A small automation firm builds machine-tending cells to order for job shops that run one milling machine short of staff. It needs a mobile cobot cell: a castored cart with a six-axis arm, a two-finger gripper and a tray of upright bar blanks. One person wheels it to a machine, locks it, plugs it in and leaves it to load and unload the vice.

Blanks are steel bar, 28 mm across, 200 mm long, about 1 kg. Finished parts return to the tray. Later jobs bring thicker parts. Coolant drips from parts and gripper. The air-operated vice must stay shut, and the gripper must keep its part, if power or air fails. Each cell needs a two-channel emergency stop linked to the machine's. Setters want drawers for gauges and drawings.

The firm has machining, sheet-metal, welding and assembly floors, and the usual suppliers: foundries, forges, moulders, gear cutters, printers, platers and electronics assemblers.

| Item | Target or limit |
|---|---|
| Volume | 60 a year |
| Payload at tool flange, gripper included | 12.5 kg |
| Tool flange from arm's base axis | at least 1150 mm |
| Repeatability | ±0.1 mm |
| Jaw opening | at least 75 mm |
| Tray | 28 blanks and 28 free places |
| Floor space, castors at any angle | 1400 x 1000 mm |
| Loading height | 800 to 1050 mm |
| Mass without blanks | 350 kg at most |
| Supply | 230 V single phase, 615 W; air 6 bar, G1/4 |
| Tool face | ISO 9409-1-50-4-M6 |
| Arm foot, to suit other pedestals | four M8 and two 8 mm pins on a 170 mm circle |
| Arm protection | IP54 |
| Each drawer | A3 sheet flat, 25 kg |
| Production cost | 30,000 euros at most |

**Design reasoning**

**What the loads are**

The arm sets the hard numbers. With links of 612.7 and 571.6 mm and a wrist offset of 119.9 mm, the stretched arm reaches 1304 mm with its tool pointing down. There the payload asks 12.5 x 9.81 x 1.304 = 160 N m of the shoulder, and I estimate 128 N m more for the arm's own weight. The cart must stand still under that moment, and under the joint's 330 N m peak.

**Where the arm stands**

In the middle of the cart, the 190 mm foot would split the tray. I put the arm on a column 255 mm deep at one end. That leaves one deck for an 8 x 8 grid at pitches of 88 and 90 mm: 64 places, with 32 filled at the start.

The body is 1100 x 800 mm. A wider body would be steadier, but the castors swing out 48.5 mm beyond each side, so the cell already takes 897 mm of the 1000 allowed. With the castors swung inward, the wheels touch 310 mm from the centre line. A 265 kg cart, its weight central, resists tipping sideways with 265 x 9.81 x 0.31 = 806 N m, against 330 N m from the arm. If power fails at speed, the shoulder's brake can pass on 6.1 x 100 = 610 N m, plus gear friction. Tipping in that stop has to be worked out; low ballast would help.

**A frame that can be heavy**

Aluminium profile would save mass that I want as ballast, and needs a bracket at every corner. I weld 22 sawn steel tubes instead, mostly 60 x 60 x 3. The arm bolts to a 20 mm steel plate on the column. Even if a strip as wide as the foot, less its 40 mm cable hole, took the whole peak moment, it would see 330,000 / (150 x 20² / 6) = 33 MPa.

Welding moves things, so threads, pin holes and rivet-nut holes are made afterwards. The panels are 2 mm steel, laser cut without tooling, with 8 mm holes for M6 screws to take up what error remains. Deck and lid have folded lips that shed coolant, but onto the floor: a gutter is still to be drawn. The deck's rear edge turns up behind the column's wall, ahead of the mains switchgear.

**Six joints from one idea**

A ready-made arm would take much of the cost aim, so I build one joint module in three sizes around bought frameless motors, 100 to 1 strain wave gears and crossed roller bearings. Planetary gears would be cheaper, but their backlash works against ±0.1 mm at this reach. Each joint reads its angle at both motor and output.

At 70 % gear efficiency the motors hold:

- shoulder: 4 x 100 x 0.7 = 280 N m, against 288 at full stretch. At 1150 mm it needs at most 141 + 128 = 269.
- elbow: 2 x 100 x 0.7 = 140 N m, all that its gear may carry for long. With forearm level and tool stretched outward it needs 12.5 x 9.81 x 0.739 = 91 plus about 46 for its own weight, so 137. A 1.9 N m motor would hold only 133.
- wrists: 0.42 x 100 x 0.7 = 29 N m, against about 24.

The base axis is vertical, so weight asks no torque of its motor. It uses the large module too, for its 330 N m peak.

The housings are sand-cast A356. Milling the large one from a 150 x 166 x 162 mm block would start with 11 kg of aluminium and turn most of it into chips. Die-casting tools wouldn't pay at 60 to 180 castings of a size each year. The links are extruded aluminium tube, 114 x 5 and 85 x 3 mm, bonded and pinned to turned ends. At 330 N m the larger sees about 8 MPa where its ends are bored out, or 24 beside a pin hole, against a fatigue strength near 95, so it has strength to spare.

**Stopping without breaking the gears**

When power fails, a sprung pin drops into a four-toothed star on the motor shaft. A rigid star would pass the whole shock to the gear. Mine is clamped between friction discs: 460 N x 0.4 x 2 faces x 16.5 mm = 6.1 N m in the large joint, twice the 2.9 N m that it has to hold. The price is that the motor may turn up to a quarter turn first. That is 0.9 degrees at the joint, or about 20 mm at full reach, and at speed the slip adds to it.

**Wires that turn, coolant that stays out**

An outside hose would snag on the vice and limit the turns. Supply and bus run through every joint instead, inside a thin tube fixed to the output. In the large joint the twist spreads over 145 mm of tube. Rubber bands cover the seams, PTFE rings let them slide where a seam turns, and foam gaskets seal the caps.

**Picking one blank out of 64**

Two grid plates 80 mm apart keep the blanks upright, and 114 mm of each stands free above the upper one. The jaws open to 85 mm. The open tips reach 50 mm from the middle, while the next blank's face is 74 mm away. A 120 degree V in each tip centres the bar.

An air gripper could let go when the air fails. Here one motor turns two worms that drive the finger cranks. Their 4.8 degree lead locks them without power, though vibration must show that it stays so. Rated drive torque is 10.5 N m for both cranks, so each tip presses with 5.25 / 0.0568 = 92 N. At a friction of 0.15 on the V's four flanks, that holds 32 N, against 9.5 N of blank. A short pulse at 27 N m would give about 240 N, too much for a hand between the tips, so the gripper's board closes them with the motor's rated 1 A at most and keeps the pulse for opening.

**Controls, air and drawers**

The control box hangs behind the drawers, its door facing a side panel that comes off with nine screws. The vice is fed ahead of the dump valve, through an impulse valve and pilot check valves, so a stop vents only the machine's door. If power or air fails, the check valves lock the vice's air in; for how long is to be tested. A burst hose would still open it, so they must move to the vice. The emergency stop ramps the drives down and opens two contactors in series 0.5 s later. The pendant's button and the machine's stop reach the safety controller on two channels; an output that stops the machine in turn must be added. Slides, castors, switchgear, valves and pendant are bought.

**Building and servicing it**

The frame is welded, drilled, coated and fitted with castors and floor. Partition, control box and cabinet go in from the open sides, then panels, deck and tray. Each joint is built on a bench. The arm grows from the foot outward, and the rear panel, with its switchgear and air units, closes the cart. In service, a joint's cap gives access to its board and, under that, its brake, and its seam screws lie under the band.

**Check against the brief**

- Volume: not shown; the main tooling is for castings and caps, but the hours per cell have to be worked out.
- Payload: to be tested, with the tool pointing down and stretched outward. By estimate it is held to 1150 mm. The elbow's worst hold, with forearm level and tool stretched outward, takes 12.5 x 9.81 x 0.739 + 46 = 137 N m against 140, and the 3 N m to spare rest on my estimate of the arm's weight. These sums put the load's centre at the tool face. If it lies 100 mm further out, 12.5 kg are too much for the elbow, 12.5 x 9.81 x 0.819 + 46 = 146 N m, and for wrist 1 in its worst pose: 12.5 x 9.81 x 0.248 = 30 N m, plus about 4 for its own weight, against 29. So the controller asks for each load's weight and centre, and refuses what these two joints couldn't hold for long. At 100 mm its limit is 10 kg, which takes 126 N m at the elbow and 28 at wrist 1. The gripper itself holds far less than 12.5 kg: 32 N by friction. With half of that kept as margin, the controller's limit for parts is 1.6 kg, to be confirmed by grip tests with coolant on the tips. Missed for heavier parts.
- Reach: met, 1304 mm against 1150. At full stretch the shoulder can hold 12.5 kg only for a time.
- Repeatability and IP54: to be tested. The cart never parks twice alike, and nothing in the model locates it: docking pins, or a search for the vice with the force sensor, must be devised.
- Jaw opening: met, 85 mm against 75.
- Tray: met, 32 blanks and 32 free places, for 28 of each. The 45 mm openings suit thicker bar but let a 28 mm blank shift 24 mm corner to corner, so blanks must be pushed into the front corner after moving the cart.
- Floor space: met, about 1262 x 897 mm of 1400 x 1000.
- Loading height: met for 800 to 1050 mm, with 925 mm at the deck and 1011 mm at the upper grid plate, over which each blank is lifted.
- Mass: 300 kg by estimate; to be weighed. One person's push, with blanks and full drawers, is to be measured.
- Supply: voltage and air met. The 615 W is to be tested, since the 48 V supply alone could deliver 960 W. The computer adds up what the arm and gripper draw from it and holds them to 400 W together, which slows hard lifts. With 120 W at 24 V, and supplies of 90 and 85 % efficiency, the cell then takes 400 / 0.9 + 120 / 0.85 = 586 W.
- Tool face and foot: met, with their screws and pins on 50 and 170 mm circles.
- Drawers: size met, 477 x 368 mm inside. The slides take 35 kg a pair; the sag of the 1 mm bottom under 25 kg is to be tested. They open only 270 mm, so an A3 sheet is drawn out at a tilt.
- Stop chain and safe grip force near hands: to be validated in each installation. The worms keep a caught hand clamped after a stop, so their shaft has a 3 mm key socket in each end, open to the outside. One turn opens the jaws by about 20 mm, and an arrow lasered beside each socket is to show which way. A T-handled key is to come with the cell (neither is in the model yet); each installation must find it a place within reach of someone caught. A hand can be as thick as a blank, so the jaws' width can't tell them apart, and both get the same grip: 92 N at a blank's width, and about 120 N at most elsewhere. ISO/TS 15066 allows 140 N on a clamped hand, but limits the pressure too, so both are to be measured at the tips.
- Cost: not costed. The shared joint module, sand castings and untooled panels serve it; moulded caps, at 60 to 180 of a size each year, are the least certain choice.

**A grip that thicker parts outgrow**

Steel bar 200 mm long reaches the gripper's 1.6 kg at 36 mm across. Thicker parts need a firmer hold that still spares hands, from tips with more friction or from a higher force that has proved safe. That has to be worked out and tried, and the model that follows doesn't have it. The measurements at the tips and the grip tests hold up release.

design.py (build123d, millimetres) builds the pieces and their assembly, and ends with product, the parts list, where each made piece names the folder of its shop programs. Part 1 of 5:

FILE: design.py
"""Mobile cobot cell for machine tending: a castored cart with a six-axis arm, a two-finger gripper and a tray of blanks."""

import math
from collections import defaultdict, namedtuple
from functools import cache

from build123d import *


# ---- Standard screws
PITCH = {2: 0.4, 2.5: 0.45, 3: 0.5, 4: 0.7, 5: 0.8, 6: 1, 8: 1.25, 10: 0.75, 12: 1.75}  # M10 is the tool socket's fine thread
CLEAR = {2: 2.4, 2.5: 2.9, 3: 3.4, 4: 4.5, 5: 5.5, 6: 6.6, 8: 9, 12: 13}
SOCKET_HEAD = {2: (3.8, 1.5), 2.5: (4.5, 2), 3: (5.5, 2.5), 4: (7, 3), 5: (8.5, 4), 6: (10, 5), 8: (13, 6)}  # ISO 4762: across, key
BUTTON_HEAD = {3: (5.7, 1.65, 2), 4: (7.6, 2.2, 2.5), 5: (9.5, 2.75, 3), 6: (10.5, 3.3, 4)}  # ISO 7380: across, high, key
SUNK_HEAD = 2.24  # ISO 10642: across, in thread diameters
SUNK_BELOW = 0.25  # a head in a round wall lies this far under it
NYLON_WASHER = {3: (3.2, 7, 0.5), 4: (4.3, 9, 0.8)}  # bore, across, thick
RIVET_HOLE, RIVET_HEAD, RIVET_L, RIVET_THREAD = 9, 11, 12, 6.5  # countersunk blind rivet nut M6, as set
GLANDS = {16: (20, 24, 8, 22, 5), 20: (25, 27, 15, 26, 6)}  # M16 and M20 x 1.5: across flats, high, thread; the locknut's flats and thickness
GLAND_PLAY, LOOSE = 0.5, 8  # the second: holes for M6 in all that is screwed to the welded frame

# ---- Cart
LENGTH, WIDTH = 1100, 800
SKIRT, DECK, MOUNT = 160, 925, 1062  # heights: the panels' lower edge, the deck, the arm's mounting face
LIP, LIP_PLAY = 50, 1.5  # turned-down edge of deck and lid, and its room beside the welded frame
UPSTAND, UPSTAND_X = 25, 3  # the deck's rear edge, behind the pedestal's wall
PEDESTAL = 255  # its depth
SHEET, BEND_R, SEAM = 2, 2, 1  # panels: thickness, inside bend radius, gap to the neighbour
TUBE, TUBE_WALL, TUBE_R, RAIL_W = 60, 3, 5, 40  # frame
SIDE_RAIL_H, FRONT_RAIL_H = 80, 120
ARM_PLATE, FLOOR_T, PARTITION_T, PAD_T = 20, 4, 3, 12
FRONT, REAR, SIDE = -LENGTH / 2, LENGTH / 2, WIDTH / 2
STEP = REAR - PEDESTAL  # the pedestal's front
FRAME_X, FRAME_Y = REAR - SHEET, SIDE - SHEET  # the frame's outer faces
SPAN_Y = FRAME_Y - TUBE  # between the posts
SIDE_FROM, SIDE_TO = TUBE - FRAME_X, STEP + SHEET  # the side rails' ends
FLOOR = SKIRT + TUBE + FLOOR_T
LID = MOUNT + SHEET
ARM_X = REAR - PEDESTAL / 2
MID_RAIL_X = -20  # cross rails under the blanks and behind the cabinet
CORNER = 66  # strip of panel at the front corners
SCREW_IN = 49  # panel screws, from a corner
FRONT_SCREW_Z, COLUMN_SCREW_Z = (242, 575, 823), (242, 575, 862, 960)
FRONT_SCREW_Y, BRACE_SCREW_X = 98, 376
SLIT, SLIT_X, SLIT_PITCH = (2, 28), 360, 40  # two slits in each column panel, between its upper screws
LOW_SCREW_Z, LOW_SCREW_X = 207, (-436, -238, 82, 279)
TOP_SCREW_Z, TOP_SCREW_X = 862, tuple(-472 + 189 * k for k in range(5))
LID_SCREW_IN, FLOOR_SCREW_Y = 29, 300
VENT_AT, VENT_SLOPE, VENT_PITCH, VENT_W = (-169, 443), 40, 48, 18
VENT_LENGTHS = (200, 330, 455, 605)  # from the outer slots inward
HANDLE_Y, HANDLE_Z, HANDLE_HOLES, HANDLE_OUT = 213, 900, 128, 45
CASTOR_X, CASTOR_Y, CASTOR_TRAIL, WHEEL_D, WHEEL_W = 524, 348, 38, 125, 32
CASTOR_H, PAD = SKIRT - PAD_T, (48, 100)
CABLE_HOLE = 40  # through the arm plate

# ---- Tray
GRID_X, GRID_L, GRID_W, GRID_T = -181, 736, 760, 3  # centre, size
GRID_N, GRID_PITCH, OPENING, OPENING_R = 8, (88, 90), 45, 3
GRID_GAP, POST_D, POST_X, POST_Y = 80, 14, (-408, -13), 369
BLANK_D, BLANK_L, BLANK_ROWS = 28, 200, 4

# ---- Drawer cabinet
SURROUND_W, SURROUND_TOP, SURROUND_T = 570, 598, 3
BAY_W, BAY_TOP, BAY_DEPTH, BAY_FOOT = 504, 578, 400, 30
FRONT_H, DRAWER_GAP = (89, 89, 120), 2  # from the top
DRAWER_L, DRAWER_H, DRAWER_T, DRAWER_DROP = 370, 70, 1, 10  # box, its rim under the front's top edge
PULL_L, PULL_OUT, PULL_H, PULL_DROP, PULL_SCREWS = 345, 20, 20, 45, 280
SLIDE_L, SLIDE_H, SLIDE_T, SLIDE_TRAVEL, SLIDE_HOLES = 350, 35, 12.5, 270, (30, 310)
BAY_SCREW_X = (-480, -210)

# ---- Controls
BOX_W, BOX_H, BOX_D, BOX_T = 425, 475, 270, 1.5  # its door faces the near side panel
BOX_X, BOX_Y, BOX_Z = 68, 60, 560  # the middle of its back
HOOK_X, HOOK_Z, HOOK_T, HOOK_FOOT = 160, 720, 3, 50  # its studs; the bracket's sheet and flanges
PARTITION_TOP, PARTITION_X = 835, SIDE_TO - PARTITION_T
HOOK_SCREW_X, HOOK_SCREW_Z, HOOK_SCREW_Y = (-80, 220), (360, 690), BOX_Y + 33  # in the floor and in the partition
BOX_RAIL_Z, BOX_RAIL_L, MAINS_RAIL, MAINS_RAIL_L = (110, -70), 410, (-200, 640), 200
BOX_CABLES = {"mains": (-140, -165, 16), "machine": (90, -120, 16), "arm": (-68, -75, 20), "pendant": (14, -30, 16), "valves": (60, 15, 16)}  # its gland: along the box, the cart's y, thread
GROMMET_Z, GROMMET_D, ARM_PLUG = 265, 20, (26, 40, 16)  # each passes the partition at its gland's y; the arm's connector: across, behind and before the partition
MAINS_POST, BREAKER_X, BREAKER_WINDOW = 60, -30, (37, 58)  # the mains rail stands behind the rear panel, and the breaker's front looks through it
FLAP, FLAP_SCREWS, FLAP_HINGE = (60, 100, 8), 40, (40, 12)  # the frame of its flap; screws and hinge, up and out from the middle
AIR_COLUMNS, AIR_ROWS, AIR_EARS, AIR_PORT, AIR_PAIR = (150, 210, 275), (540, 420, 300), 10, 16, 8  # the air units hang outside the rear panel; their screws, beyond a body; hoses, off the panel and off a unit's middle
REGULATOR_AT, BOTTLE_AT, REGULATOR_EARS, BOWL_OUT, BOWL_L = (AIR_COLUMNS[2], AIR_ROWS[0]), (AIR_COLUMNS[2], AIR_ROWS[2]), 34, 42, 95
G14, G14_PITCH, G14_L = 13.2, 1.337, 9  # thread G1/4
ISOLATOR_AT, INLET_AT, SIGNAL_AT, PENDANT_AT, PENDANT_LEAD_AT, VALVE_LEAD_AT = (-150, 760), (-230, 400), (-130, 330), (130, 800), (-50, 330), (60, 330)
EARTH_AT, FRAME_EARTH_Y, BOX_EARTH_AT = (-160, 490), -120, (-195, 12)  # earth studs of the rear panel, the frame and the control box
LOCK_T, LUG_T, LUG_L, LUG_BARREL = 0.7, 0.8, 16, 4  # their toothed washers and ring lugs
PENDANT, HOLDER_W, HOLDER_LEG, HOLDER_LIP, HOLDER_END = (300, 230, 50), 300, 40, 50, 35
COIL_D, COIL_TURNS, COIL_HOOK_AT, COIL_HOOK = 240, 5, (-20, 610), (50, 46)  # the pendant's 4.5 m lead, and its hook: wide, out

# ---- Arm: distances between the axes, and the angles at which it stands
SHOULDER_H, UPPER_ARM, FOREARM, FOREARM_OFFSET, WRIST_OFFSET, TOOL_LENGTH = 180.7, 612.7, 571.6, 39, 174.2, 116.6
POSE = (7, 75, -86.8, 16, 5, -38)
GAP, GLIDE_T, COLLAR_IN, BAND_STRETCH = 1, 0.8, 1.5, 0.02  # at a seam: running gap, PTFE ring, the collar's step under the rubber band, the band's undersize
BAND_SQUEEZE = 0.5  # the band is this much longer than its room, and presses the PTFE ring on the housing's face
RIM_SLOPE, TOP_SLOPE, DRAFT = 17, 10, 1  # a cap's rim and top rise toward the side port
GASKET_T, GASKET_GAP = 3, 2  # closed-cell EPDM foam, squeezed by a third
SLIP, SEAM_PLAY, BOND, PRESS = 0.04, 0.1, 0.06, 0.02  # on diameter
BOARD_T, SHAFT_GAP, RING_T, RING_HUB, CLAMP_T, RATIO = 1.6, 1.7, 2, 3.3, 3, 100
POLE_PAIRS, CHIP_T = 32, 0.9  # on an encoder ring's outer track, the inner one has a pair less; the read heads' height
FLAT, LASER_PLAY, WAVE_H, WAVE_T = 0.8, 0.2, 1.5, 0.4  # two driving flats at each end of a motor shaft, the friction discs' play on them, the bearings' preload spring
END_FLOAT, SEAL_LIP, SEAL_GAP, LEAD_IN = 0.15, 1, 0.5, 0.5  # of the motor shaft; the shoulder under its seal, and the air between seal and bearing; at the mouth of each seat
LINING_T, SHIM_T = 0.5, 0.3  # in the brake's slip clutch
SHAFT_NOSE, TUBE_SEAL_W, SEAL_HUB, CAP_WALL = 3, 3, 9, 1.5  # beyond the wave generator: the shaft's end, then the seal on the wire tube; the generator's hub, across, over its bore; the cap on it
GEAR_CORD, GEAR_GROOVE = 1, (1.5, 0.75)  # O-rings on the gear's faces, and their grooves: wide, deep
PILOT_H, PILOT_CORD, PILOT_REBATE = 5, 1.5, (1.15, 1.6)  # the output flange's pilot, its O-ring, and the rebate for it: deep, long
TUBE_LEDGE, TUBE_FIT = 1, 0.02  # the wire tube stands on this in the output flange; its play there and in the output bearing
ARM_LOOM, WRIST_LOOM, GRIP_LOOM, CORE_GAP = (2.4, 2.4, 1.7), (1.5, 1.5, 1.7), (1.1, 1.1, 1.1), 0.3  # plus, minus and bus, across; the supply's cores have 2, 0.75 and 0.34 mm2
GUIDE_POSTS, GUIDE_H, GUIDE_T, GUIDE_ARM, GUIDE_NOSE = (60, 300), 10, 2, (6, 5), (5, 0.9, 0.3)  # wire guide: its posts; high; its middle; its arms: wide, deep; its nose: long, wall, play a side
TIE, TIE_HEAD, TIE_OUT = (2.5, 1), (4.7, 3.6, 5), 6  # cable tie: strap and head; its place beyond the wire tube
PLUG_L, PLUG_HEAD, PLUG_SQUEEZE = 7.5, 1.5, 1.1  # silicone plugs that grip the wires: long, head, oversize
KEY_W, KEY_L, KEY_PLAY, KEY_ANGLE = 2, 2, 0.5, 180  # the output encoder ring's key, in a slot of the wire tube and clear of its floor
BUS_BACK, PLUG_PEG = 16, 4.32  # the bus plugs, from the board's flat; a Micro-Fit plug's peg, from its contacts
BRAKE_ANGLE, LEAD_ANGLE = 110, 250  # where the solenoid and the motor's leads lie, from the side port

JOINT_SIZES = {  # large, medium, small; z runs from the housing's front face to the cap, x to the side port
    "name": ("Large", "Medium", "Small"),
    "radius": (75, 58, 44),
    "wall": (4.5, 4, 3.5),
    "cross": (84, 66, 55.5),  # front face to the port's axis
    "port": (91, 72, 63.4),  # axis to the port's face
    "blend": (10, 10, 10),
    "collar": (12, 10, 9),
    "spigot": (136, 104, 78),
    "seam": ((5, 12, 14), (4, 10, 12), (3, 8, 10)),  # radial screws: thread, count, length
    "rim": (55, 43, 35),  # over the port's axis, on the centre line
    "top": (84, 68, 58),
    "cap_round": (11, 9, 7),
    "cap_wall": (2.6, 2.2, 2),
    "posts": ((60, 150, 210, 300), (60, 180, 300), (60, 180, 300)),  # angles of the cap's screws
    "post_r": (57, 44, 32.5),
    "post": ((4, 15, 10), (3, 14, 6), (3, 12, 6)),  # thread, standoff under the board, and over it where the wire guide isn't
    "flange_t": (6, 5, 4),
    "flange_rim": (11, 9, 7.5),
    "flange_screws": ((8, 8, 16, 66), (6, 6, 12, 48), (5, 6, 10, 38)),  # thread, count, length, circle
    "pilot": (32, 26, 20),
    "inner_d": (84, 62, 50),  # crossed roller bearing
    "outer_z": (8, 6.5, 5.5),
    "cup_z": (24, 19, 15),
    "gear": (32, 25, 20),  # strain wave set
    "gear_d": (110, 85, 70),
    "gear_w": (14, 10, 7.5),
    "pitch_d": (81.3, 63.5, 50.8),
    "cup": (23.8, 21.8, 21.3),
    "boss": ((52, 26, 6), (40, 20, 5), (32, 16, 4)),  # the cup's boss: across, bore, thick
    "gear_screws": ((5, 12, 65, 100), (4, 12, 55, 75), (3, 12, 45, 62)),  # class 12.9
    "gear_ring": (87, 67, 55),  # its O-rings' bore, inside the screws
    "cup_screws": ((8, 8, 20, 40), (6, 8, 16, 30), (5, 8, 12, 24)),  # class 12.9: their friction carries 1.8 times the peak torque or more
    "web": (17, 13.5, 10.5),  # the housing's front flange
    "motor_d": (100, 85, 50),  # frameless motor
    "stack": (25, 18, 14),
    "turns": (6, 5, 4),
    "motor_rim": (2.2, 2, 1.6),
    "air_d": (74, 63, 35),
    "rotor_d": (62, 51, 26),
    "hub_holes": ((6, 11), (6, 8), (0, 0)),  # they lighten the motor shaft: count, across
    "sleeve": (116, 97, 63),
    "bearing": ((6805, 25, 37, 7), (6804, 20, 32, 7), (6803, 17, 26, 5)),
    "wave_free": (3, 2.5, 2.1),  # free height of their preload spring
    "seal": ((32, 4), (26, 4), (23, 3)),
    "shaft_bore": (20, 16, 12),  # and the hole in the drive board
    "tube": ((17, 15), (14, 12), (10, 8.2)),  # wire tube: across, bore
    "tube_seal": (23, 20, 17),  # across
    "loom": (ARM_LOOM, WRIST_LOOM, WRIST_LOOM),  # what runs through it
    "back_t": (6, 4.5, 4),  # rear flange
    "back_screws": ((4, (30, 180, 270, 330), 14), (3, (30, 150, 210, 330), 12), (3, (30, 150, 210, 330), 10)),  # thread, angles, length
    "star": ((50, 3, 6), (40, 2, 5), (30, 2, 4)),  # across, thick, width of a tooth
    "friction": ((38, 1.5), (30, 1.2), (22, 0.8)),  # the discs on both sides of it: across, thick
    "lining_bore": (28, 22, 17),
    "disc_spring": ((36, 0.7, 1.7, 1), (28, 0.5, 1.3, 0.7), (22, 0.35, 0.9, 0.5)),  # across, thick, free and fitted height
    "solenoid": ((30, 16, 13, 5), (20, 12, 10, 4), (20, 12, 10, 4)),  # long, wide, high, pin
    "circlip": ((22.9, 1.2), (18, 1.2), (15.2, 1)),  # DIN 471: groove, thick
    "ring_d": (44.5, 33.5, 29),  # encoder rings
    "pole": (2, 1.5, 1.28),  # width of a pole on their outer track
    "tracks": (4, 3.6, 3.6),  # from that track to the inner one
    "ring_air": (0.6, 0.5, 0.4),  # between ring and read head
    "leads": ((5, 2.15), (4, 1.6), (3.4, 1.15)),  # the motor's leads in the board: pitch, hole
    "lead_r": (37, 30.25, 21.25),
    "flat_x": (50.5, 42, 31.5),  # the wires pass the board's flat
    "plug_pitch": ((5, 5), (5, 3), (3, 3)),  # the supply's plugs, in and out
    "plug_y": ((-10, 10, 29), (-7, 8, 22), (-5.5, 5.5, 16.5)),  # supply in, supply out, both bus plugs
    "plug_back": (9, 20, 15.5),  # their contacts, from the flat; under the lower caps the plugs lie on their sides
}


class Size:
    """One column of JOINT_SIZES, and the stack of heights that follows from it."""

    def __init__(self, column):
        vars(self).update({key: row[column] for key, row in JOINT_SIZES.items()})
        self.collar_r, self.lip_r = self.radius - COLLAR_IN, self.spigot / 2 + 1.5
        self.seam_z = -GAP - self.collar / 2
        self.face_z = 2  # the output bearing's face
        self.spline_z = self.cup_z + self.cup
        self.nose_z = self.spline_z - SHAFT_NOSE
        self.web_z = self.spline_z + self.gear_w
        self.seal_z = self.web_z + 1 + SEAL_LIP
        self.front_bearing_z = self.seal_z + self.seal[1] + SEAL_GAP
        self.floor_z = self.web_z + self.web
        self.stack_z = self.floor_z + 1 + self.turns
        self.pilot_z = self.stack_z + self.stack + self.turns + 1  # the rear flange's inner face
        self.rear_bearing_z = self.pilot_z - WAVE_H
        self.sleeve_z = self.pilot_z + 1.5
        self.back_z = self.sleeve_z + self.back_t
        self.board_z = self.back_z + self.post[1]
        self.shaft_z = self.board_z - SHAFT_GAP
        self.clip_z = self.shaft_z - RING_T  # the rear circlip's outer face; the brake's clutch is stacked down from it
        self.shim_z = self.clip_z - self.circlip[1] - SHIM_T
        self.spring_z = self.shim_z - self.disc_spring[3]
        self.star_z = self.spring_z - self.friction[1] - LINING_T - self.star[1]
        self.clutch_z = self.star_z - LINING_T - self.friction[1]  # the shaft's shoulder
        self.parts_z = self.board_z + BOARD_T
        self.motor_ring_z, self.ring_z = self.board_z - CHIP_T - self.ring_air, self.parts_z + CHIP_T + self.ring_air  # the encoder rings' faces
        self.head_r = POLE_PAIRS * self.pole / math.pi - self.tracks / 2
        self.tail_z = self.parts_z + SHAFT_GAP + RING_T + RING_HUB
        self.guide_z = self.parts_z + GUIDE_H
        self.plug_z = self.face_z - self.flange_t  # the floor of the output flange's pocket
        self.tie_x = self.tube[0] / 2 + TIE_OUT
        self.disc_r = self.radius - self.wall - 2.5  # board and rear flange
        self.coil_r, self.lead_hole = (self.motor_d + self.air_d) / 4, self.turns + 1.5
        self.hub_d = self.bearing[1] - 1  # of the motor shaft's ends


LARGE, MEDIUM, SMALL = Size(0), Size(1), Size(2)
FOOT_D, FOOT_RIM, FOOT_CIRCLE, FOOT_SEAT, FOOT_POCKET, FOOT_FLARE, FOOT_PIN = 190, 18, 170, 20, 16, 25, 8  # four M8 and two pins on the circle
FOOT_H = SHOULDER_H - LARGE.cross - GAP
FOOT_WEB, GLAND = (62, 68), 20 + GLAND_PLAY
UPPER_TUBE, FORE_TUBE, TUBE_LAP = (114, 5), (85, 3), 25  # across, wall; bonded lap
LAP_CUT, LAP_PLAY, LAP_PIN = 0.5, 0.1, 4  # bored out of the tube's wall; the glue's room, on diameter; the pin that sets the next axis parallel
ROOT_L, HEAD_L, FORE_ROOT_L, WRIST_END_L = 30, 16, 22, 12  # what shows of the tubes' end pieces
ELBOW_DROP = LARGE.port + GAP + LARGE.cross - FOREARM_OFFSET - MEDIUM.cross  # third joint's front face to the forearm's centre line
ELBOW_BEND = ELBOW_DROP - GAP - MEDIUM.collar - 1  # radius of its centre line
ELBOW_INSIDE = MEDIUM.spigot / 2 - 0.5
SPACER_L = WRIST_OFFSET - FOREARM_OFFSET - SMALL.cross - GAP - SMALL.port
TOOL_Z = SMALL.cross - TOOL_LENGTH  # the tool face, from the sixth joint's front face
TOOL_D, TOOL_RECESS, TOOL_RECESS_L, TOOL_CIRCLE, TOOL_PIN, TOOL_T = 63, 31.5, 6.2, 50, 6, 12  # ISO 9409-1-50-4-M6
SENSOR_D, SENSOR_T, SENSOR_CIRCLE, TOOL_WEB, TOOL_BORE = 60, 11, 47, 4, 12
SENSOR_PILOT, SENSOR_PIN, SEAL_CORD, SEAL_ROOM = (20, 2), 3, 2.5, 3  # the recess in its sensing side, the pin in each face, the O-ring round it and its room
SENSOR_Z = TOOL_Z + TOOL_T
TOOL_WEB_Z = SENSOR_Z + SENSOR_T + TOOL_WEB
SOCKET_THREAD, SOCKET_SPOT = 10, (16, 0.8)  # the socket's stud, and the spot face under its flange
SOCKET_Z, SOCKET_ANGLE, TOOL_BOARD_R, TOOL_POST_R, TOOL_POST = -28, 180, 33, 28.5, 15
TOOL_POST_ANGLE, TOOL_PLUGS = 70, {"power": (23, -1), "bus": (0, 19), "sensor": (-11, 0), "socket": (-22, 0), "gripper": (1, -11)}  # the first two lie on the board and face its axis, the others hang under it
MICRO_FIT_L, PH_L, PLUG_AXIS = 15, 9, 2.5  # mated plugs that lie on a board: from the contacts to where the wires leave, and those wires' height

# ---- Gripper: z from the tool face, x toward the right finger
GRIP_D, GRIP_BORE, COUPLING_Z, COUPLING_T = 73, 66, (-11, 2, 10), 6  # the coupling's rim, shoulder and spigot end
BASE_WEB, BASE_TOP, BASE_SHOULDER, CHEEK_TOP, EAR_TOP = 31, 26.5, 34, 47, 57.5
BASE_SCREW_ANGLES, TAIL_NOTCH = (75, 105, 255, 285), 20  # round the rim; in the coupling's spigot, for the motor
CASE_W, CASE_WALL, CASE_END, CASE_WAIST, CASE_SHOULDER, PALM, CASE_SCREW = 29, 3, 41, 40, (52, 51), 77, (10.5, 53.5)
CRANK_AT, LINK_AT = (30.6, 59), (12.7, 65.5)
CRANK_L, COUPLER_L, CRANK_OPEN, CRANK_SWING, CURL = 31.8, 47.5, -7.4, 45.8, 20
LINK_L = math.hypot(CRANK_L, COUPLER_L)
LINK_OPEN = CRANK_OPEN + math.degrees(math.atan2(COUPLER_L, CRANK_L))
BAR_W, FINGER_W, TONGUE, PIN_D, DRIVE_PIN = 12, 22, 8, 5, (9.5, 1.5)
DRUM_R, DRUM_GAP, CRANK_WAIST = 8, 0.25, (3, 20.5, 25)  # each crank leaves the case as a drum between two lips; its arm is cut back under the lower lip: to, as far as, full again at
UPPER_LIP, LOWER_LIP, LIP_Z = (148, 174), (-58, -39), 51.3  # their angles on the drum, and the lower one's underside
OPEN_HALF, TIP_Z, TIP_T, TIP_W = 42.5, 143, 7, 22
GROOVE_W, GROOVE_ANGLE, GROOVE_R = 17, 120, 5.5  # a V along each tip centres the blank and keeps it from tilting
WORM_MODULE, WORM_D, SECTOR_TEETH, WORM_X, WORM_SHAFT = 1, 12, 34, (20.5, 25, 36), 6  # hub, thread, end
SECTOR_R, SECTOR_NECK = 18.5, (-168, -106)  # over the rims of its throat; where it leaves the drum
BUSH_L, BUSH_X, BUSH_LUG = 4, 16.35, 5.5  # each worm lies between two bushes; the inner one's place, and its lug round the axis
END_WALL, THRUST_D, WORM_FLOAT = 4, 10, 0.1  # the case's end walls, the outer bushes' flange on them, the worm shaft's end float
SPUR_MODULE, PINION_TEETH, SPUR_TEETH, SPUR_X, SPUR_W, PINION_HUB = 0.5, 24, 50, 11.8, 3.5, 5
WORM_Z = CRANK_AT[1] - (WORM_D + SECTOR_TEETH * WORM_MODULE) / 2
MOTOR_Z = WORM_Z - (PINION_TEETH + SPUR_TEETH) * SPUR_MODULE / 2
MOTOR_D, MOTOR_L, MOTOR_X, MOTOR_NOSE, MOTOR_SCREWS, MOTOR_LUG = 22, 40, 9, 7, 18, 2.5
WORM_HELIX = math.degrees(math.atan(WORM_MODULE / WORM_D))
GRIP_POST, GRIP_POST_AT = 10, ((-14, 22), (-14, -22))  # the board's standoffs
GRIP_PLUGS = {"tool": (-1, -19.5), "motor": (-2.5, 19.5), "hall": (-3, 25)}  # the last on the board, the others under it


# ---- Features that many pieces share
UP, DOWN = (Align.CENTER, Align.CENTER, Align.MIN), (Align.CENTER, Align.CENTER, Align.MAX)
FLIP = Rot(180, 0, 0)
Holes = namedtuple("Holes", "places d depth thread thread_depth sink reamed through", defaults=(0, 0, 0, False, False))  # each place has z out of the face


def plain(places, d, depth, sink=0, through=True):
    return Holes(places, d, depth, sink=sink, through=through)


def tapped(places, thread, depth, through=False):
    return Holes(places, round(thread - PITCH[thread] + 0.001, 1), depth if through else depth + 2 * PITCH[thread], thread, depth, through=through)


def reamed(places, d, depth, through=True):
    return Holes(places, d, depth, reamed=True, through=through)


def around(r, angles, z, start=0, under=False):
    """Places on a circle, looking up or down; angles is a list or a count."""
    angles = [start + 360 * k / angles for k in range(angles)] if isinstance(angles, int) else angles
    return [Rot(0, 0, a) * Pos(r, 0, z) * Rot(180 * under, 0, 0) for a in angles]


def polar(r, angle, centre=(0, 0)):
    return centre[0] + r * math.cos(math.radians(angle)), centre[1] + r * math.sin(math.radians(angle))


def radial(r, count, z, start=None):
    """Places on a round wall, looking outward."""
    return [at * Rot(0, 90, 0) for at in around(r, count, z, 180 / count if start is None else start)]


def rivet_holes(places, wall):
    return plain(places, RIVET_HOLE, wall, RIVET_HEAD)


def facing(point, way):
    return Location(Plane(origin=point, z_dir=way))


def drill(*sets):
    """Cuts sets of holes into the part being built."""
    for holes in sets:
        r, wall = holes.d / 2, []
        if holes.sink:
            wall = [(holes.sink / 2 + 1, 1), (r, r - holes.sink / 2)]
        elif holes.thread:
            wall = [(holes.thread / 2, 0), (holes.thread / 2, -holes.thread_depth)] + [(r, -holes.thread_depth)] * (not holes.through)
        wall = (wall or [(r, 0)]) + [(r, -holes.depth)] * (holes.depth > holes.thread_depth)
        point = 0.6 * r * (holes.reamed and not holes.through)
        tool = Solid.revolve(outline([(0, wall[0][1]), *wall, (0, -holes.depth - point)], Plane.XZ).face(), 360, Axis.Z).rotate(Axis.Z, 37)
        with Locations(*holes.places):
            add(tool, mode=Mode.SUBTRACT)


def outline(points, plane=Plane.XY):
    """A closed sketch through points; a third number chamfers that corner, or rounds it if negative."""
    corners = [p[:2] for p in points]
    clockwise = sum(a[0] * b[1] - a[1] * b[0] for a, b in zip(corners, corners[1:] + corners[:1])) < 0
    with BuildSketch() as sketch:
        Polygon(*corners[::-1] if clockwise else corners, align=None)
        for u, v, size in (p for p in points if len(p) == 3):
            corner = sketch.vertices().sort_by_distance((u, v, 0))[0]
            chamfer(corner, size) if size > 0 else fillet(corner, -size)
    return plane * sketch.sketch


def turn(profile):
    """Revolves a half section of (r, z) points into the part being built."""
    revolve(outline(profile, Plane.XZ), Axis.Z)


def sleeve(outside, inside, z0, z1, mode=Mode.ADD):
    """A plain ring in the part being built."""
    revolve(outline([(inside / 2, z0), (outside / 2, z0), (outside / 2, z1), (inside / 2, z1)], Plane.XZ), Axis.Z, mode=mode)


def block(x0, x1, y0, y1, z0, z1, mode=Mode.ADD):
    with Locations(((x0 + x1) / 2, (y0 + y1) / 2, (z0 + z1) / 2)):
        Box(abs(x1 - x0), abs(y1 - y0), abs(z1 - z0), mode=mode)


def flatted(d, across):
    """A round section with two flats, square to x."""
    with BuildSketch() as sketch:
        Circle(d / 2)
        Rectangle(across, 2 * d, mode=Mode.INTERSECT)
    return sketch.sketch


def hexagon(across, z0, z1, mode=Mode.ADD):
    with BuildSketch(Plane.XY.offset(z0)) as sketch:
        RegularPolygon(across / 2, 6, major_radius=False)
    extrude(sketch.sketch, z1 - z0, mode=mode)


# ---- Standard parts
@cache
def make_socket_screw(d, length):
    across, key = SOCKET_HEAD[d]
    with BuildPart() as screw:
        turn([(0, -length), (d / 2, -length, 0.1 * d), (d / 2, 0), (across / 2, 0), (across / 2, d, 0.08 * d), (0, d)])
        hexagon(key, 0.45 * d, d, Mode.SUBTRACT)
    return screw.part


@cache
def make_button_screw(d, length):
    across, high, key = BUTTON_HEAD[d]
    with BuildPart() as screw:
        turn([(0, -length), (d / 2, -length, 0.1 * d), (d / 2, 0), (across / 2, 0), (across / 2, 0.2 * high), (0.38 * across, 0.7 * high), (0.24 * across, high), (0, high)])
        hexagon(key, 0.35 * high, high, Mode.SUBTRACT)
    return screw.part


@cache
def make_countersunk_screw(d, length):
    with BuildPart() as screw:
        turn([(0, -length), (d / 2, -length, 0.1 * d), (d / 2, (1 - SUNK_HEAD) * d / 2), (SUNK_HEAD * d / 2, 0), (0, 0)])
        hexagon(BUTTON_HEAD[d][2], -0.4 * d, 0, Mode.SUBTRACT)
    return screw.part


@cache
def make_dowel_pin(d, length):
    with BuildPart() as pin:
        turn([(0, 0), (d / 2, 0, 0.08 * d), (d / 2, length, 0.08 * d), (0, length)])
    return pin.part


@cache
def make_set_screw(d, length):
    with BuildPart() as screw:
        turn([(0, -length), (d / 2, -length, 0.12 * d), (d / 2, 0), (0, 0)])
        hexagon(d / 2, -0.4 * d, 0, Mode.SUBTRACT)
    return screw.part


@cache
def make_nylon_washer(d):
    bore, across, thick = NYLON_WASHER[d]
    with BuildPart() as washer:
        sleeve(across, bore, 0, thick)
    return washer.part


@cache
def make_rivet_nut():
    """Its head is flush with z = 0; the collar that it folds behind the wall isn't drawn."""
    r, thread = RIVET_HOLE / 2, RIVET_THREAD - RIVET_L
    with BuildPart() as nut:
        turn([(3, -RIVET_L), (r, -RIVET_L, 0.4), (r, r - RIVET_HEAD / 2), (RIVET_HEAD / 2, 0), (3.6, 0), (3.6, thread), (3, thread)])
    return nut.part


@cache
def make_cable_gland(d):
    """It seats on z = 0, with its thread downward."""
    across, high, thread, *_ = GLANDS[d]
    with BuildPart() as gland:
        turn([(0, -thread), (d / 2, -thread, 0.6), (d / 2, 0), (across / 2 - 1, 0), (across / 2 - 1, high, -4), (0, high)])
        hexagon(across, 0, 5.5)
        hexagon(across, 9, high - 7)  # dome nut
        sleeve(0.6 * d, 0, -thread, high, Mode.SUBTRACT)
    return gland.part


@cache
def make_gland_nut(d):
    *_, across, thick = GLANDS[d]
    with BuildPart() as nut:
        hexagon(across, -thick, 0)
        sleeve(d, 0, -thick, 0, Mode.SUBTRACT)
    return nut.part


def standoff_stud(d, length):
    return d + 1 if length > 10 else 2 * d


def standoff_holes(d, length):
    return [tapped([Pos(0, 0, length)], d, min(length - 0.5, 2.4 * d), through=True)]


@cache
def make_standoff(d, length):
    with BuildPart() as post:
        hexagon(SOCKET_HEAD[d][0], 0, length)
        Cylinder(d / 2, standoff_stud(d, length), align=DOWN)
        drill(*standoff_holes(d, length))
    return post.part


# ---- Joint module, in three sizes
def port_frame(j):
    """Where the neighbour's front face lies, with z out of the side port."""
    return Pos(j.port + GAP, 0, j.cross) * Rot(0, 90, 0)


def rim_plane(j, lift=0):
    return Plane(Pos(0, 0, j.cross + j.rim) * Rot(0, -RIM_SLOPE, 0)).offset(lift)


def top_frame(j):
    """The cap's flat top."""
    return Pos(0, 0, j.cross + j.top) * Rot(0, -TOP_SLOPE, 0)


def collar_holes(j, frame=Location()):
    """Countersunk holes of a seam, under its band."""
    d, count, _ = j.seam
    return plain([frame * at for at in radial(j.collar_r, count, j.seam_z)], CLEAR[d], j.collar_r - j.spigot / 2 + 0.5, SUNK_HEAD * d + 2 * SUNK_BELOW)


def spigot_holes(j, shift=0):
    return tapped(radial((j.spigot - SEAM_PLAY) / 2, j.seam[1], j.seam_z + shift), j.seam[0], j.flange_rim + 0.5, through=True)


def collar_profile(j):
    """The female half of a seam, from the bottom of its bore to the step behind the band."""
    end = -GAP - j.collar
    return [(j.spigot / 2, end - 1), (j.spigot / 2, -GAP, 0.4), (j.collar_r, -GAP), (j.collar_r, end)]


def spigot_profile(j, shift=0):
    """The male half of a seam, from its pocket to its shoulder."""
    r, end = (j.spigot - SEAM_PLAY) / 2, shift - GAP - j.collar
    return [(r - j.flange_rim, end), (r, end, 0.6), (r, shift - GAP)]


def screw_circle(screws, z, under=False, start=0):
    return around(screws[3] / 2, screws[1], z, start, under)


def back_screw_places(j, z):
    return around((j.motor_d + j.sleeve) / 4, j.back_screws[1], z)


@cache
def housing_skin(j):
    """Barrel and side port, blended, and longer than the housing at all three ends."""
    with BuildPart() as skin:
        with Locations((0, 0, -15)):
            Cylinder(j.radius, j.cross + j.radius + 40, align=UP, rotation=(0, 0, 180))
        with Locations(Pos(0, 0, j.cross) * Rot(0, 90, 0)):
            Cylinder(j.radius - 1, j.port + 15, align=UP)
        fillet([e for e in skin.edges() if e.geom_type not in (GeomType.CIRCLE, GeomType.LINE)], j.blend)
    return skin.part


def housing_room(j, stock=0):
    """What the core leaves hollow; stock stays on the faces that are machined."""
    inside, end = j.radius - j.wall, j.cross + j.radius + 30
    with BuildPart() as room:
        with Locations((0, 0, -30)):
            Cylinder(inside, end + 30, align=UP, rotation=(0, 0, 180))
        with Locations(port_frame(j)):
            with Locations((0, 0, -GAP - j.collar - 1)):
                Cylinder(inside - 1, j.port - j.collar - 1, align=DOWN)
                Cylinder(j.spigot / 2 - stock, j.collar + 43, align=UP)
        front, back, hub = j.web_z - 2, j.sleeve_z + stock, j.seal[0] / 2 - max(stock, 1.5)
        bore = j.motor_d / 2 - j.motor_rim + 0.6 - stock
        turn_in = [(hub, front), (inside + 1, front), (inside + 1, j.floor_z), (j.sleeve / 2, j.floor_z, -3), (j.sleeve / 2, back), (bore, back), (bore, j.floor_z + stock), (hub, j.floor_z + stock)]
        revolve(outline(turn_in, Plane.XZ), Axis.Z, mode=Mode.SUBTRACT)  # front flange and motor sleeve
    return room.part


def housing_bores(j):
    return {"mouth": (2 * max(j.lip_r + 0.5, j.radius - j.wall + 0.8), 0, j.face_z + 0.5), "spline": (j.gear_d, j.web_z - 3, j.web_z), "generator": (j.pitch_d + 2, j.web_z, j.seal_z - SEAL_LIP),
            "shoulder": (j.seal[0] - 3, j.web_z, j.seal_z), "seal": (j.seal[0], j.seal_z, j.front_bearing_z), "bearing": (j.bearing[2] + SLIP / 4, j.front_bearing_z, j.floor_z), "stator": (j.motor_d + BOND, j.stack_z, j.sleeve_z)}


LED_IN = ("seal", "bearing", "stator")


def gear_groove(j, z, way):
    """Cuts an O-ring's groove into a face of the part being built; way is 1 if the metal lies above z."""
    (wide, deep), middle = GEAR_GROOVE, j.gear_ring + GEAR_CORD
    sleeve(middle + wide, middle - wide, z, z + way * deep, Mode.SUBTRACT)


def housing_holes(j):
    d, _, length, _ = j.gear_screws
    gear = tapped(screw_circle(j.gear_screws, j.web_z, True), d, round(length - j.web_z + j.outer_z + 1.6 * PITCH[d], 1))
    return {"gear": gear._replace(depth=j.web + 0.5) if gear.depth > j.web - 1.5 else gear,  # drilled right through where the floor would be thin
            "back": tapped(back_screw_places(j, j.sleeve_z), j.back_screws[0], j.back_screws[2] - j.back_t + 1.5),
            "seam": collar_holes(j, port_frame(j))}


@cache
def make_housing(j):
    with BuildPart() as housing:
        add(housing_skin(j))
        split(bisect_by=Plane.XY)
        split(bisect_by=rim_plane(j), keep=Keep.BOTTOM)
        split(bisect_by=Plane.YZ.offset(j.port), keep=Keep.BOTTOM)
        add(housing_room(j), mode=Mode.SUBTRACT)
        with BuildSketch(Plane(port_frame(j)).offset(-GAP)):  # step for the band
            Circle(j.radius + 8)
            Circle(j.collar_r, mode=Mode.SUBTRACT)
        extrude(amount=-j.collar, mode=Mode.SUBTRACT)
        with Locations(port_frame(j) * Pos(0, 0, -GAP)):
            Cone(j.spigot / 2, j.spigot / 2 + 0.4, 0.4, align=DOWN, mode=Mode.SUBTRACT)
        for name, (d, z0, z1) in housing_bores(j).items():
            sleeve(d, 0, z0, z1, Mode.SUBTRACT)
            if name in LED_IN:
                with Locations((0, 0, z1)):
                    Cone(d / 2, d / 2 + LEAD_IN, LEAD_IN, align=DOWN, mode=Mode.SUBTRACT)
        gear_groove(j, j.web_z, 1)
        drill(*housing_holes(j).values())
    return housing.part


def cap_body(j, inset):
    """The cap's drafted wall under its sloping, rounded top."""
    top = Plane(top_frame(j)).offset(-inset)
    with BuildPart() as body:
        with Locations((0, 0, j.cross)):
            Cone(j.radius + 1.2 - inset, j.radius - 3.6 - inset, j.top + 30, align=UP)
        split(bisect_by=top, keep=Keep.BOTTOM)
        fillet(body.faces().filter_by(top).edges(), j.cap_round - inset)
    return body.part


def drafted(r, height):
    """Rises from the origin and widens by the mould's draft."""
    return Cone(r, r + height * math.tan(math.radians(DRAFT)), height, align=UP, mode=Mode.PRIVATE)


def upper_posts(j):
    """The standoffs between board and cap: place, length."""
    return [(at, GUIDE_H if angle in GUIDE_POSTS else j.post[2]) for angle, at in zip(j.posts, around(j.post_r, j.posts, j.parts_z))]


def post_tops(j, lift=0):
    return [at * Pos(0, 0, length + lift) for at, length in upper_posts(j)]


@cache
def cap_room(j):
    """What the mould's core fills: the inside, less the screw bosses."""
    with BuildPart() as room:
        add(cap_body(j, j.cap_wall))
        boss = drafted(NYLON_WASHER[j.post[0]][1] / 2 + 1.6, j.top)
        with Locations(*post_tops(j)):
            add(boss, mode=Mode.SUBTRACT)
    return room.part


@cache
def make_cap(j):
    d, rim = j.post[0], rim_plane(j, GASKET_GAP)
    with BuildPart() as bead:  # round the rim
        with Locations((0, 0, j.cross)):
            Cone(j.radius + 1.4, j.radius + 0.1, j.top, align=UP)
        split(bisect_by=rim.offset(j.collar / 2 - 2.2), keep=Keep.BOTTOM)
    with BuildPart() as cap:
        add(cap_body(j, 0))
        add(bead.part)
        split(bisect_by=rim)
        add(cap_room(j), mode=Mode.SUBTRACT)
        well = drafted(NYLON_WASHER[d][1] / 2 + 0.2, j.top)
        with Locations(*post_tops(j, 2)):
            add(well, mode=Mode.SUBTRACT)
        drill(plain(post_tops(j, 2), CLEAR[d], 2))
    return cap.part


@cache
def make_gasket(j):
    stretch = 1 / math.cos(math.radians(RIM_SLOPE))
    with BuildPart() as gasket:
        with BuildSketch():
            Ellipse(j.radius * stretch, j.radius)
            Ellipse((j.radius - j.wall) * stretch, j.radius - j.wall, mode=Mode.SUBTRACT)
        extrude(amount=GASKET_T)
    return gasket.part


def band_diameters(j):
    return 2 * j.radius + 0.5, round(2 * j.collar_r - min(2 * j.collar_r * BAND_STRETCH + 0.05, 2), 1)


def band_ends(j):
    return -GAP - j.collar - BAND_SQUEEZE, -GLIDE_T


@cache
def make_band(j):
    with BuildPart() as band:
        sleeve(*band_diameters(j), *band_ends(j))
    return band.part


@cache
def make_glide_ring(j):
    with BuildPart() as ring:
        sleeve(2 * j.radius, 2 * j.lip_r + 0.4, -GLIDE_T, 0)
    return ring.part


def output_flange_profile(j):
    pilot, seat, bore, floor, top = (j.pilot - SLIP) / 2, (j.tube[0] + TUBE_FIT) / 2, j.tube[1] / 2, j.plug_z, j.face_z + PILOT_H
    spigot, rebate, shoulder = spigot_profile(j), j.pilot / 2 - PILOT_REBATE[0], top - PILOT_REBATE[1]
    return [(bore, floor, 0.3), (spigot[0][0], floor, -0.6), *spigot, (j.lip_r, -GAP), (j.lip_r, j.face_z, 0.4), (pilot, j.face_z), (pilot, shoulder), (rebate, shoulder), (rebate, top, 0.3),
            (seat, top, 0.5), (seat, floor + TUBE_LEDGE), (bore, floor + TUBE_LEDGE)]


def output_flange_holes(j):
    return [plain(screw_circle(j.flange_screws, j.face_z), CLEAR[j.flange_screws[0]], j.flange_t), spigot_holes(j)]


@cache
def make_output_flange(j):
    with BuildPart() as flange:
        turn(output_flange_profile(j))
        drill(*output_flange_holes(j))
    return flange.part


def key_section(j, width, inside):
    """In the wire tube's wall, at its tail, from the radius inside outward."""
    return Pos(0, 0, j.tail_z) * Rot(0, 0, KEY_ANGLE) * outline([(inside, -width / 2), (inside + 3, -width / 2), (inside + 3, width / 2), (inside, width / 2)])


@cache
def make_wire_tube(j):
    with BuildPart() as tube:
        sleeve(*j.tube, j.plug_z + TUBE_LEDGE, j.tail_z)
        extrude(key_section(j, KEY_W, j.tube[1] / 2 - 1), -KEY_L, mode=Mode.SUBTRACT)
    return tube.part


def lane(loom, core):
    """Three cores lie side by side, along y."""
    return (core - 1) * (max(loom) + CORE_GAP)


@cache
def make_wire_plug(bore, loom, head=PLUG_HEAD):
    """Pushed into a bore that begins at z = 0, it closes round the wires. The slits through which they go in aren't drawn."""
    r = (bore + PLUG_SQUEEZE) / 2
    with BuildPart() as plug:
        turn([(0, 0), (r, 0), (r, PLUG_L, PLUG_SQUEEZE / 2 + 0.2), (0, PLUG_L)])
        if head:
            sleeve(bore + 2 * head, 0, -head, 0)
        drill(*[plain([Pos(0, lane(loom, core), PLUG_L)], d, PLUG_L + head) for core, d in enumerate(loom)])
    return plug.part


@cache
def make_o_ring(bore, cord):
    with BuildPart() as ring:
        Torus((bore + cord) / 2, cord / 2)
    return ring.part


@cache
def make_output_bearing_outer(j):
    with BuildPart() as ring:
        turn([(j.inner_d / 2 + 0.1, j.outer_z), (j.gear_d / 2 + 1, j.outer_z, 0.5), (j.gear_d / 2 + 1, j.cup_z, 0.5), (j.inner_d / 2 + 0.1, j.cup_z)])
        revolve(roller_path(j, 0.1), Axis.Z, mode=Mode.SUBTRACT)
        drill(plain(screw_circle(j.gear_screws, j.cup_z), CLEAR[j.gear_screws[0]], j.cup_z - j.outer_z))
    return ring.part


def roller_path(j, play):
    """The square in which the crossed rollers run; they are drawn as one with the inner ring."""
    r, z, half = j.inner_d / 2, (j.outer_z + j.cup_z) / 2, 0.035 * j.gear_d + play - 0.5
    return outline([(r - half, z), (r, z - half), (r + half, z), (r, z + half)], Plane.XZ)


def output_bearing_holes(j):
    d, count, length, _ = j.cup_screws
    thread = round(length - j.boss[2] - CLAMP_T + 1.5 * PITCH[d], 1)
    return [tapped(screw_circle(j.flange_screws, j.face_z, True), j.flange_screws[0], j.flange_screws[2] - j.flange_t + 2),
            tapped(screw_circle(j.cup_screws, j.cup_z, start=180 / count), d, thread)._replace(depth=thread + PITCH[d])]


@cache
def make_output_bearing_inner(j):
    """Its bore holds the wire tube square."""
    bore, pilot, recess = (j.tube[0] + TUBE_FIT) / 2, (j.boss[1] - SLIP) / 2, j.face_z + PILOT_H + 0.5
    with BuildPart() as ring:
        turn([(j.pilot / 2, j.face_z, 0.5), (j.inner_d / 2, j.face_z, 0.5), (j.inner_d / 2, j.cup_z - 0.5), (j.boss[0] / 2, j.cup_z - 0.5), (j.boss[0] / 2, j.cup_z), (pilot, j.cup_z),
              (pilot, j.cup_z + j.boss[2] + 1.5, 0.4), (bore, j.cup_z + j.boss[2] + 1.5), (bore, recess, 0.5), (j.pilot / 2, recess)])
        revolve(roller_path(j, 0), Axis.Z)
        drill(*output_bearing_holes(j))
    return ring.part


def gear_case_profile(j):
    r, bore = j.gear_d / 2, j.pitch_d / 2 + 1
    return [(bore, j.cup_z), (r + 1 + SLIP / 2, j.cup_z), (r + 1 + SLIP / 2, j.cup_z - 2.5, 0.4), (r + 3, j.cup_z - 2.5), (r + 3, j.spline_z + 2.5), (r, j.spline_z + 2.5, 0.4), (r, j.spline_z), (bore, j.spline_z)]


def gear_case_holes(j):
    return [plain(screw_circle(j.gear_screws, j.spline_z), CLEAR[j.gear_screws[0]], j.cup)]


@cache
def make_gear_case(j):
    with BuildPart() as case:
        turn(gear_case_profile(j))
        gear_groove(j, j.cup_z, 1)
        gear_groove(j, j.spline_z, -1)
        drill(*gear_case_holes(j))
    return case.part


@cache
def make_circular_spline(j):
    r = (j.gear_d - SLIP) / 2
    with BuildPart() as ring:
        turn([(j.pitch_d / 2 + 0.1, j.spline_z), (r, j.spline_z, 0.6), (r, j.web_z, 0.6), (j.pitch_d / 2 + 0.1, j.web_z)])  # the fine teeth are drawn smooth
        drill(plain(screw_circle(j.gear_screws, j.web_z), CLEAR[j.gear_screws[0]], j.gear_w))
    return ring.part


@cache
def make_flexspline(j):
    r, boss, bore, z = j.pitch_d / 2 - 0.1, j.boss[0] / 2, j.boss[1] / 2, j.cup_z
    with BuildPart() as cup:
        turn([(bore, z), (boss, z), (boss, z + 1), (r - 0.4, z + 1, -2.5), (r - 0.4, j.spline_z - 1), (r, j.spline_z), (r, j.web_z), (r - 1.1, j.web_z), (r - 1.1, z + 1.7, -1.8), (boss, z + 1.7), (boss, z + j.boss[2]), (bore, z + j.boss[2])])
        drill(plain(screw_circle(j.cup_screws, z + j.boss[2], start=180 / j.cup_screws[1]), CLEAR[j.cup_screws[0]], j.boss[2]))
    return cup.part


def clamp_ring_holes(j):
    return [plain(screw_circle(j.cup_screws, CLAMP_T, start=180 / j.cup_screws[1]), CLEAR[j.cup_screws[0]], CLAMP_T)]


@cache
def make_clamp_ring(j):
    with BuildPart() as ring:
        sleeve(j.boss[0] + 1, j.boss[1] + 0.3, 0, CLAMP_T)
        drill(*clamp_ring_holes(j))
    return ring.part


@cache
def make_wave_generator(j):
    r, balls = j.pitch_d / 2 - 1.3, 0.41 * j.pitch_d
    with BuildPart() as plug:
        turn([(0, j.spline_z), (r, j.spline_z, 0.4), (r, j.web_z), (0, j.web_z)])  # its oval of a few tenths is drawn round
        extrude(Plane.XY.offset(j.spline_z) * flatted(j.hub_d, j.hub_d - 2 * FLAT), j.gear_w, mode=Mode.SUBTRACT)
        for z in (j.spline_z, j.web_z - 2):  # between the races of the flexible bearing
            sleeve(2 * balls + 0.05 * j.pitch_d, 2 * balls - 0.05 * j.pitch_d, z, z + 2, Mode.SUBTRACT)
        sleeve(1.6 * balls, j.hub_d + SEAL_HUB, j.spline_z, j.spline_z + j.gear_w / 2, Mode.SUBTRACT)
    return plug.part


def seal_cap_profile(j):
    """Bonded on the wave generator's hub, it carries the seal that keeps the grease out of the hollow shaft."""
    hub, seat, end, top = (j.hub_d + SEAL_HUB + SLIP) / 2, j.tube_seal / 2, j.nose_z - TUBE_SEAL_W, j.spline_z + j.gear_w / 2
    outside = (j.hub_d + SEAL_HUB) / 2 + CAP_WALL
    return [(seat, end, 0.3), (outside, end, 2), (outside, top), (hub, top, 0.3), (hub, j.nose_z - 0.3), (seat, j.nose_z - 0.3)]


@cache
def make_seal_cap(j):
    with BuildPart() as cap:
        turn(seal_cap_profile(j))
    return cap.part


@cache
def make_stator_stack(j):
    with BuildPart() as stack:
        sleeve(j.motor_d, j.air_d, j.stack_z, j.stack_z + j.stack)
        with Locations(*around(j.air_d / 2, 18, j.stack_z)):
            Box(2.4, 1.2, j.stack, align=UP, mode=Mode.SUBTRACT)
    return stack.part


@cache
def make_stator_windings(j):
    outer, inner, top = j.motor_d / 2 - j.motor_rim, j.air_d / 2 + 1.3, j.stack_z + j.stack
    with BuildPart() as windings:
        turn([(inner, j.stack_z), (inner, j.stack_z - j.turns, 1.2), (outer, j.stack_z - j.turns, 1.2), (outer, j.stack_z)])
        turn([(inner, top), (outer, top), (outer, top + j.turns, 1.2), (inner, top + j.turns, 1.2)])
    return windings.part

@cache
def make_rotor(j):
    with BuildPart() as rotor:
        sleeve(j.air_d - 1.2, j.rotor_d, j.stack_z - 2, j.stack_z + j.stack + 2)
        with Locations(*around(j.air_d / 2 - 0.6, 20, j.stack_z - 2)):
            Box(4, 0.5, j.stack + 4, align=UP, mode=Mode.SUBTRACT)  # between the magnets
    return rotor.part


def motor_shaft_profile(j):
    bore, seat, hub = j.shaft_bore / 2, j.bearing[1] / 2 + 0.003, (j.rotor_d - BOND) / 2
    end, collar = (j.hub_d - SLIP) / 2, j.bearing[1] / 2 + 1.3
    first, last = j.stack_z - 2, j.stack_z + j.stack + 2
    return [(bore, j.nose_z, 0.3), (end, j.nose_z, 0.4), (end, j.web_z), (seat, j.web_z, 0.3), (seat, j.front_bearing_z + j.bearing[3]), (collar, j.front_bearing_z + j.bearing[3]), (collar, first - 1.5),
            (hub + 1.5, first - 1.5), (hub + 1.5, first), (hub, first), (hub, last, 0.5), (collar, last), (collar, j.rear_bearing_z), (seat, j.rear_bearing_z), (seat, j.clutch_z, 0.3), (end, j.clutch_z), (end, j.shaft_z, 0.3), (bore, j.shaft_z, 0.3)]


def circlip_grooves(j):
    """Across, from, to: at the wave generator and at the brake."""
    return [(j.circlip[0], z - j.circlip[1] - 0.1, z) for z in (j.spline_z, j.clip_z)]


def shaft_flats(j):
    """Half the width across them; then the shoulder and the end of the shaft, for the wave generator and for the friction discs."""
    return (j.hub_d - SLIP) / 2 - FLAT, ((j.web_z, j.nose_z), (j.clutch_z, j.shaft_z))


def hub_holes(j):
    count, d = j.hub_holes
    return [plain(around((j.rotor_d + j.bearing[1]) / 4 + 0.5, count, j.stack_z + j.stack + 2), d, j.stack + 5.5)] if count else []


@cache
def make_motor_shaft(j):
    half, ends = shaft_flats(j)
    with BuildPart() as shaft:
        turn(motor_shaft_profile(j))
        for shoulder, end in ends:
            for side in (-1, 1):
                block(side * half, side * j.hub_d, -j.hub_d, j.hub_d, shoulder, end, Mode.SUBTRACT)
        for groove in circlip_grooves(j):
            sleeve(j.bearing[1], *groove, Mode.SUBTRACT)
        drill(*hub_holes(j))
    return shaft.part


@cache
def make_circlip(j):
    inner, thick = j.circlip[0] / 2, j.circlip[1]
    with BuildPart() as ring:
        with BuildSketch(Plane.XY.offset(j.spline_z - thick)):
            with Locations((0, 0.5)):
                Circle(inner + 2)
            with Locations((0, -inner - 1.2)):
                RectangleRounded(10, 4.4, 1)  # lugs
            Circle(inner, mode=Mode.SUBTRACT)
            Rectangle(3.3, 2 * inner, align=(Align.CENTER, Align.MAX), mode=Mode.SUBTRACT)
            with Locations((-3.3, -inner - 1.7), (3.3, -inner - 1.7)):
                Circle(0.85, mode=Mode.SUBTRACT)
        extrude(amount=thick)
    return ring.part


def ball_path(j, play):
    """The balls are drawn as a ridge on the inner ring."""
    _, bore, outside, width = j.bearing
    r, half = bore / 2 + 0.16 * (outside - bore), 0.9 + play
    return outline([(r - half, width / 2), (r, width / 2 - half), (r + half, width / 2), (r, width / 2 + half)], Plane.XZ)


@cache
def make_motor_bearing_inner(j):
    _, bore, outside, width = j.bearing
    with BuildPart() as ring:
        sleeve(bore + 0.32 * (outside - bore), bore, 0, width)
        revolve(ball_path(j, 0), Axis.Z)
    return ring.part


@cache
def make_motor_bearing_outer(j):
    _, bore, outside, width = j.bearing
    r = (bore + 0.32 * (outside - bore)) / 2 + 0.2
    with BuildPart() as ring:
        turn([(r, 0), (outside / 2, 0, 0.3), (outside / 2, width, 0.3), (r, width)])
        revolve(ball_path(j, 0.05), Axis.Z, mode=Mode.SUBTRACT)
    return ring.part


def wave_spring_diameters(j):
    _, bore, outside, _ = j.bearing
    return outside - 2.2, round(bore + 0.32 * (outside - bore) + 0.6, 1)


@cache
def make_wave_spring(j):
    """Three waves, at their working height."""
    wave = lambda d: Edge.make_spline([Vector(d / 2, 0, (WAVE_H - WAVE_T) * math.cos(math.radians(1.5 * a)) ** 2).rotate(Axis.Z, a) for a in range(0, 360, 10)], periodic=True)
    with BuildPart() as spring:
        extrude(Face.make_surface_from_curves(*map(wave, wave_spring_diameters(j))), WAVE_T, dir=(0, 0, 1))
    return spring.part


@cache
def make_lead_bush(j):
    """Lines the rear flange's hole for the motor's leads."""
    r = j.lead_hole / 2
    with BuildPart() as bush:
        turn([(r - 0.8, j.pilot_z - j.back_z), (r, j.pilot_z - j.back_z, 0.3), (r, 0), (r + 0.8, 0), (r + 0.8, 1), (r - 0.8, 1, 0.4)])
    return bush.part


@cache
def make_shaft_seal(shaft, outside, width):
    """Its lip faces the grease, below z = 0."""
    r, bore = outside / 2, shaft / 2
    with BuildPart() as seal:
        turn([(r, 0), (r, width), (bore + 0.6, width), (bore, 1), (bore + 0.8, 0.6), (bore + 1.4, width - 1), (r - 1, width - 1), (r - 1, 0)])
    return seal.part


def solenoid_frame(j):
    """Under the solenoid's nose, with x outward."""
    return Rot(0, 0, BRAKE_ANGLE) * Pos(j.star[0] / 2 + 1.5, 0, j.back_z)


def solenoid_ears(j, z):
    return [Pos(j.solenoid[0] * 0.3, side * (j.solenoid[1] / 2 + 2.8), z) for side in (-1, 1)]


def rear_flange_profile(j):
    """The rear bearing slides in its seat, under the wave spring, until the gear's thrust brings it against a shoulder."""
    seat, top, pilot = (j.bearing[2] + SLIP / 2) / 2, j.pilot_z + j.bearing[3], (j.motor_d + BOND - SLIP) / 2
    crown, stop, lip = top + 1.2, top - WAVE_H + END_FLOAT, wave_spring_diameters(j)[1] / 2
    return [(seat, j.pilot_z, 0.4), (pilot, j.pilot_z, 0.4), (pilot, j.sleeve_z), (j.disc_r, j.sleeve_z, 0.4), (j.disc_r, j.back_z, 0.4), (seat + 1.4, j.back_z), (seat + 1.4, crown), (lip, crown), (lip, top),
            (seat - 1, top), (seat - 1, stop), (seat, stop)]


def rear_flange_holes(j):
    deep = j.back_z - j.pilot_z
    return [plain(back_screw_places(j, j.back_z), CLEAR[j.back_screws[0]], deep), tapped(around(j.post_r, j.posts, j.back_z), j.post[0], deep, True),
            tapped([solenoid_frame(j) * at for at in solenoid_ears(j, 0)], 2.5, deep, True), plain(around(j.coil_r, [LEAD_ANGLE], j.back_z), j.lead_hole, deep)]


@cache
def make_rear_flange(j):
    with BuildPart() as flange:
        turn(rear_flange_profile(j))
        split(bisect_by=Plane.YZ.offset(j.sleeve / 2), keep=Keep.BOTTOM)
        drill(*rear_flange_holes(j))
    return flange.part


@cache
def make_brake_star(j):
    """It turns freely on the shaft but for the friction discs. The gaps between its four teeth are long, so that the pin finds one at speed."""
    (across, thick, tooth), root = j.star, j.star[0] / 2 - j.solenoid[3] + 0.5
    with BuildPart() as star:
        with BuildSketch() as plan:
            Circle(root)
            for angle in (45, 135):
                RectangleRounded(across, tooth, 0.8, rotation=BRAKE_ANGLE + angle)
            fillet([v for v in plan.vertices() if abs(math.hypot(v.X, v.Y) - root) < 0.01 and v.X < root - 0.01], 0.5)
            Circle((j.hub_d + LASER_PLAY) / 2, mode=Mode.SUBTRACT)
        extrude(amount=thick)
    return star.part


@cache
def make_friction_disc(j):
    with BuildPart() as disc:
        with BuildSketch():
            Circle(j.friction[0] / 2)
            add(flatted(j.hub_d + LASER_PLAY, j.hub_d - 2 * FLAT + LASER_PLAY), mode=Mode.SUBTRACT)
        extrude(amount=j.friction[1])
    return disc.part


@cache
def make_brake_lining(j):
    with BuildPart() as lining:
        sleeve(j.friction[0], j.lining_bore, 0, LINING_T)
    return lining.part


@cache
def make_brake_shim(j):
    with BuildPart() as shim:
        sleeve(j.hub_d + 6, j.hub_d + 0.1, 0, SHIM_T)
    return shim.part


@cache
def make_disc_spring(j):
    """At its fitted height: its rim lies on the upper friction disc, its inner edge under the shim."""
    (across, thick, _, high), bore = j.disc_spring, j.hub_d / 2 + 0.2
    with BuildPart() as spring:
        turn([(bore, high - thick), (across / 2 - 0.3, 0), (across / 2, 0), (across / 2, thick), (bore + 0.3, high), (bore, high)])
    return spring.part


@cache
def make_brake_solenoid(j):
    length, wide, high, pin = j.solenoid
    with BuildPart() as solenoid:
        block(0, length, -wide / 2, wide / 2, 0, high)
        block(1.2, length - 1.2, -wide / 2, wide / 2, 1, high - 1, Mode.SUBTRACT)
        with Locations(Pos(0, 0, high / 2) * Rot(0, 90, 0)):
            Cylinder(high / 2 - 1.2, length, align=UP)  # coil
            Cylinder(pin / 2 + 0.05, length - 5, align=UP, mode=Mode.SUBTRACT)
        block(length * 0.3 - 2.8, length * 0.3 + 2.8, -wide / 2 - 5.5, wide / 2 + 5.5, 0, 1)
        drill(plain(solenoid_ears(j, 1), CLEAR[2.5], 1))
    return solenoid.part


@cache
def make_brake_pin(j):
    """Drawn in, as it is under power; its spring lies inside the coil."""
    length, _, high, pin = j.solenoid
    with BuildPart() as plunger:
        with Locations(Pos(-1, 0, high / 2) * Rot(0, 90, 0)):
            Cylinder(pin / 2, length - 4, align=UP)
    return plunger.part


@cache
def make_motor_encoder_ring(j):
    """A gauge on the board's standoffs holds it at its height while the glue cures."""
    with BuildPart() as ring:
        sleeve(j.ring_d, j.hub_d, j.motor_ring_z - RING_T, j.motor_ring_z)
    return ring.part


def encoder_hub_holes(j):
    return [tapped(radial(j.tube[0] / 2 + 3, 1, j.tail_z - RING_HUB / 2, BRAKE_ANGLE), 2, 3.3, True)]
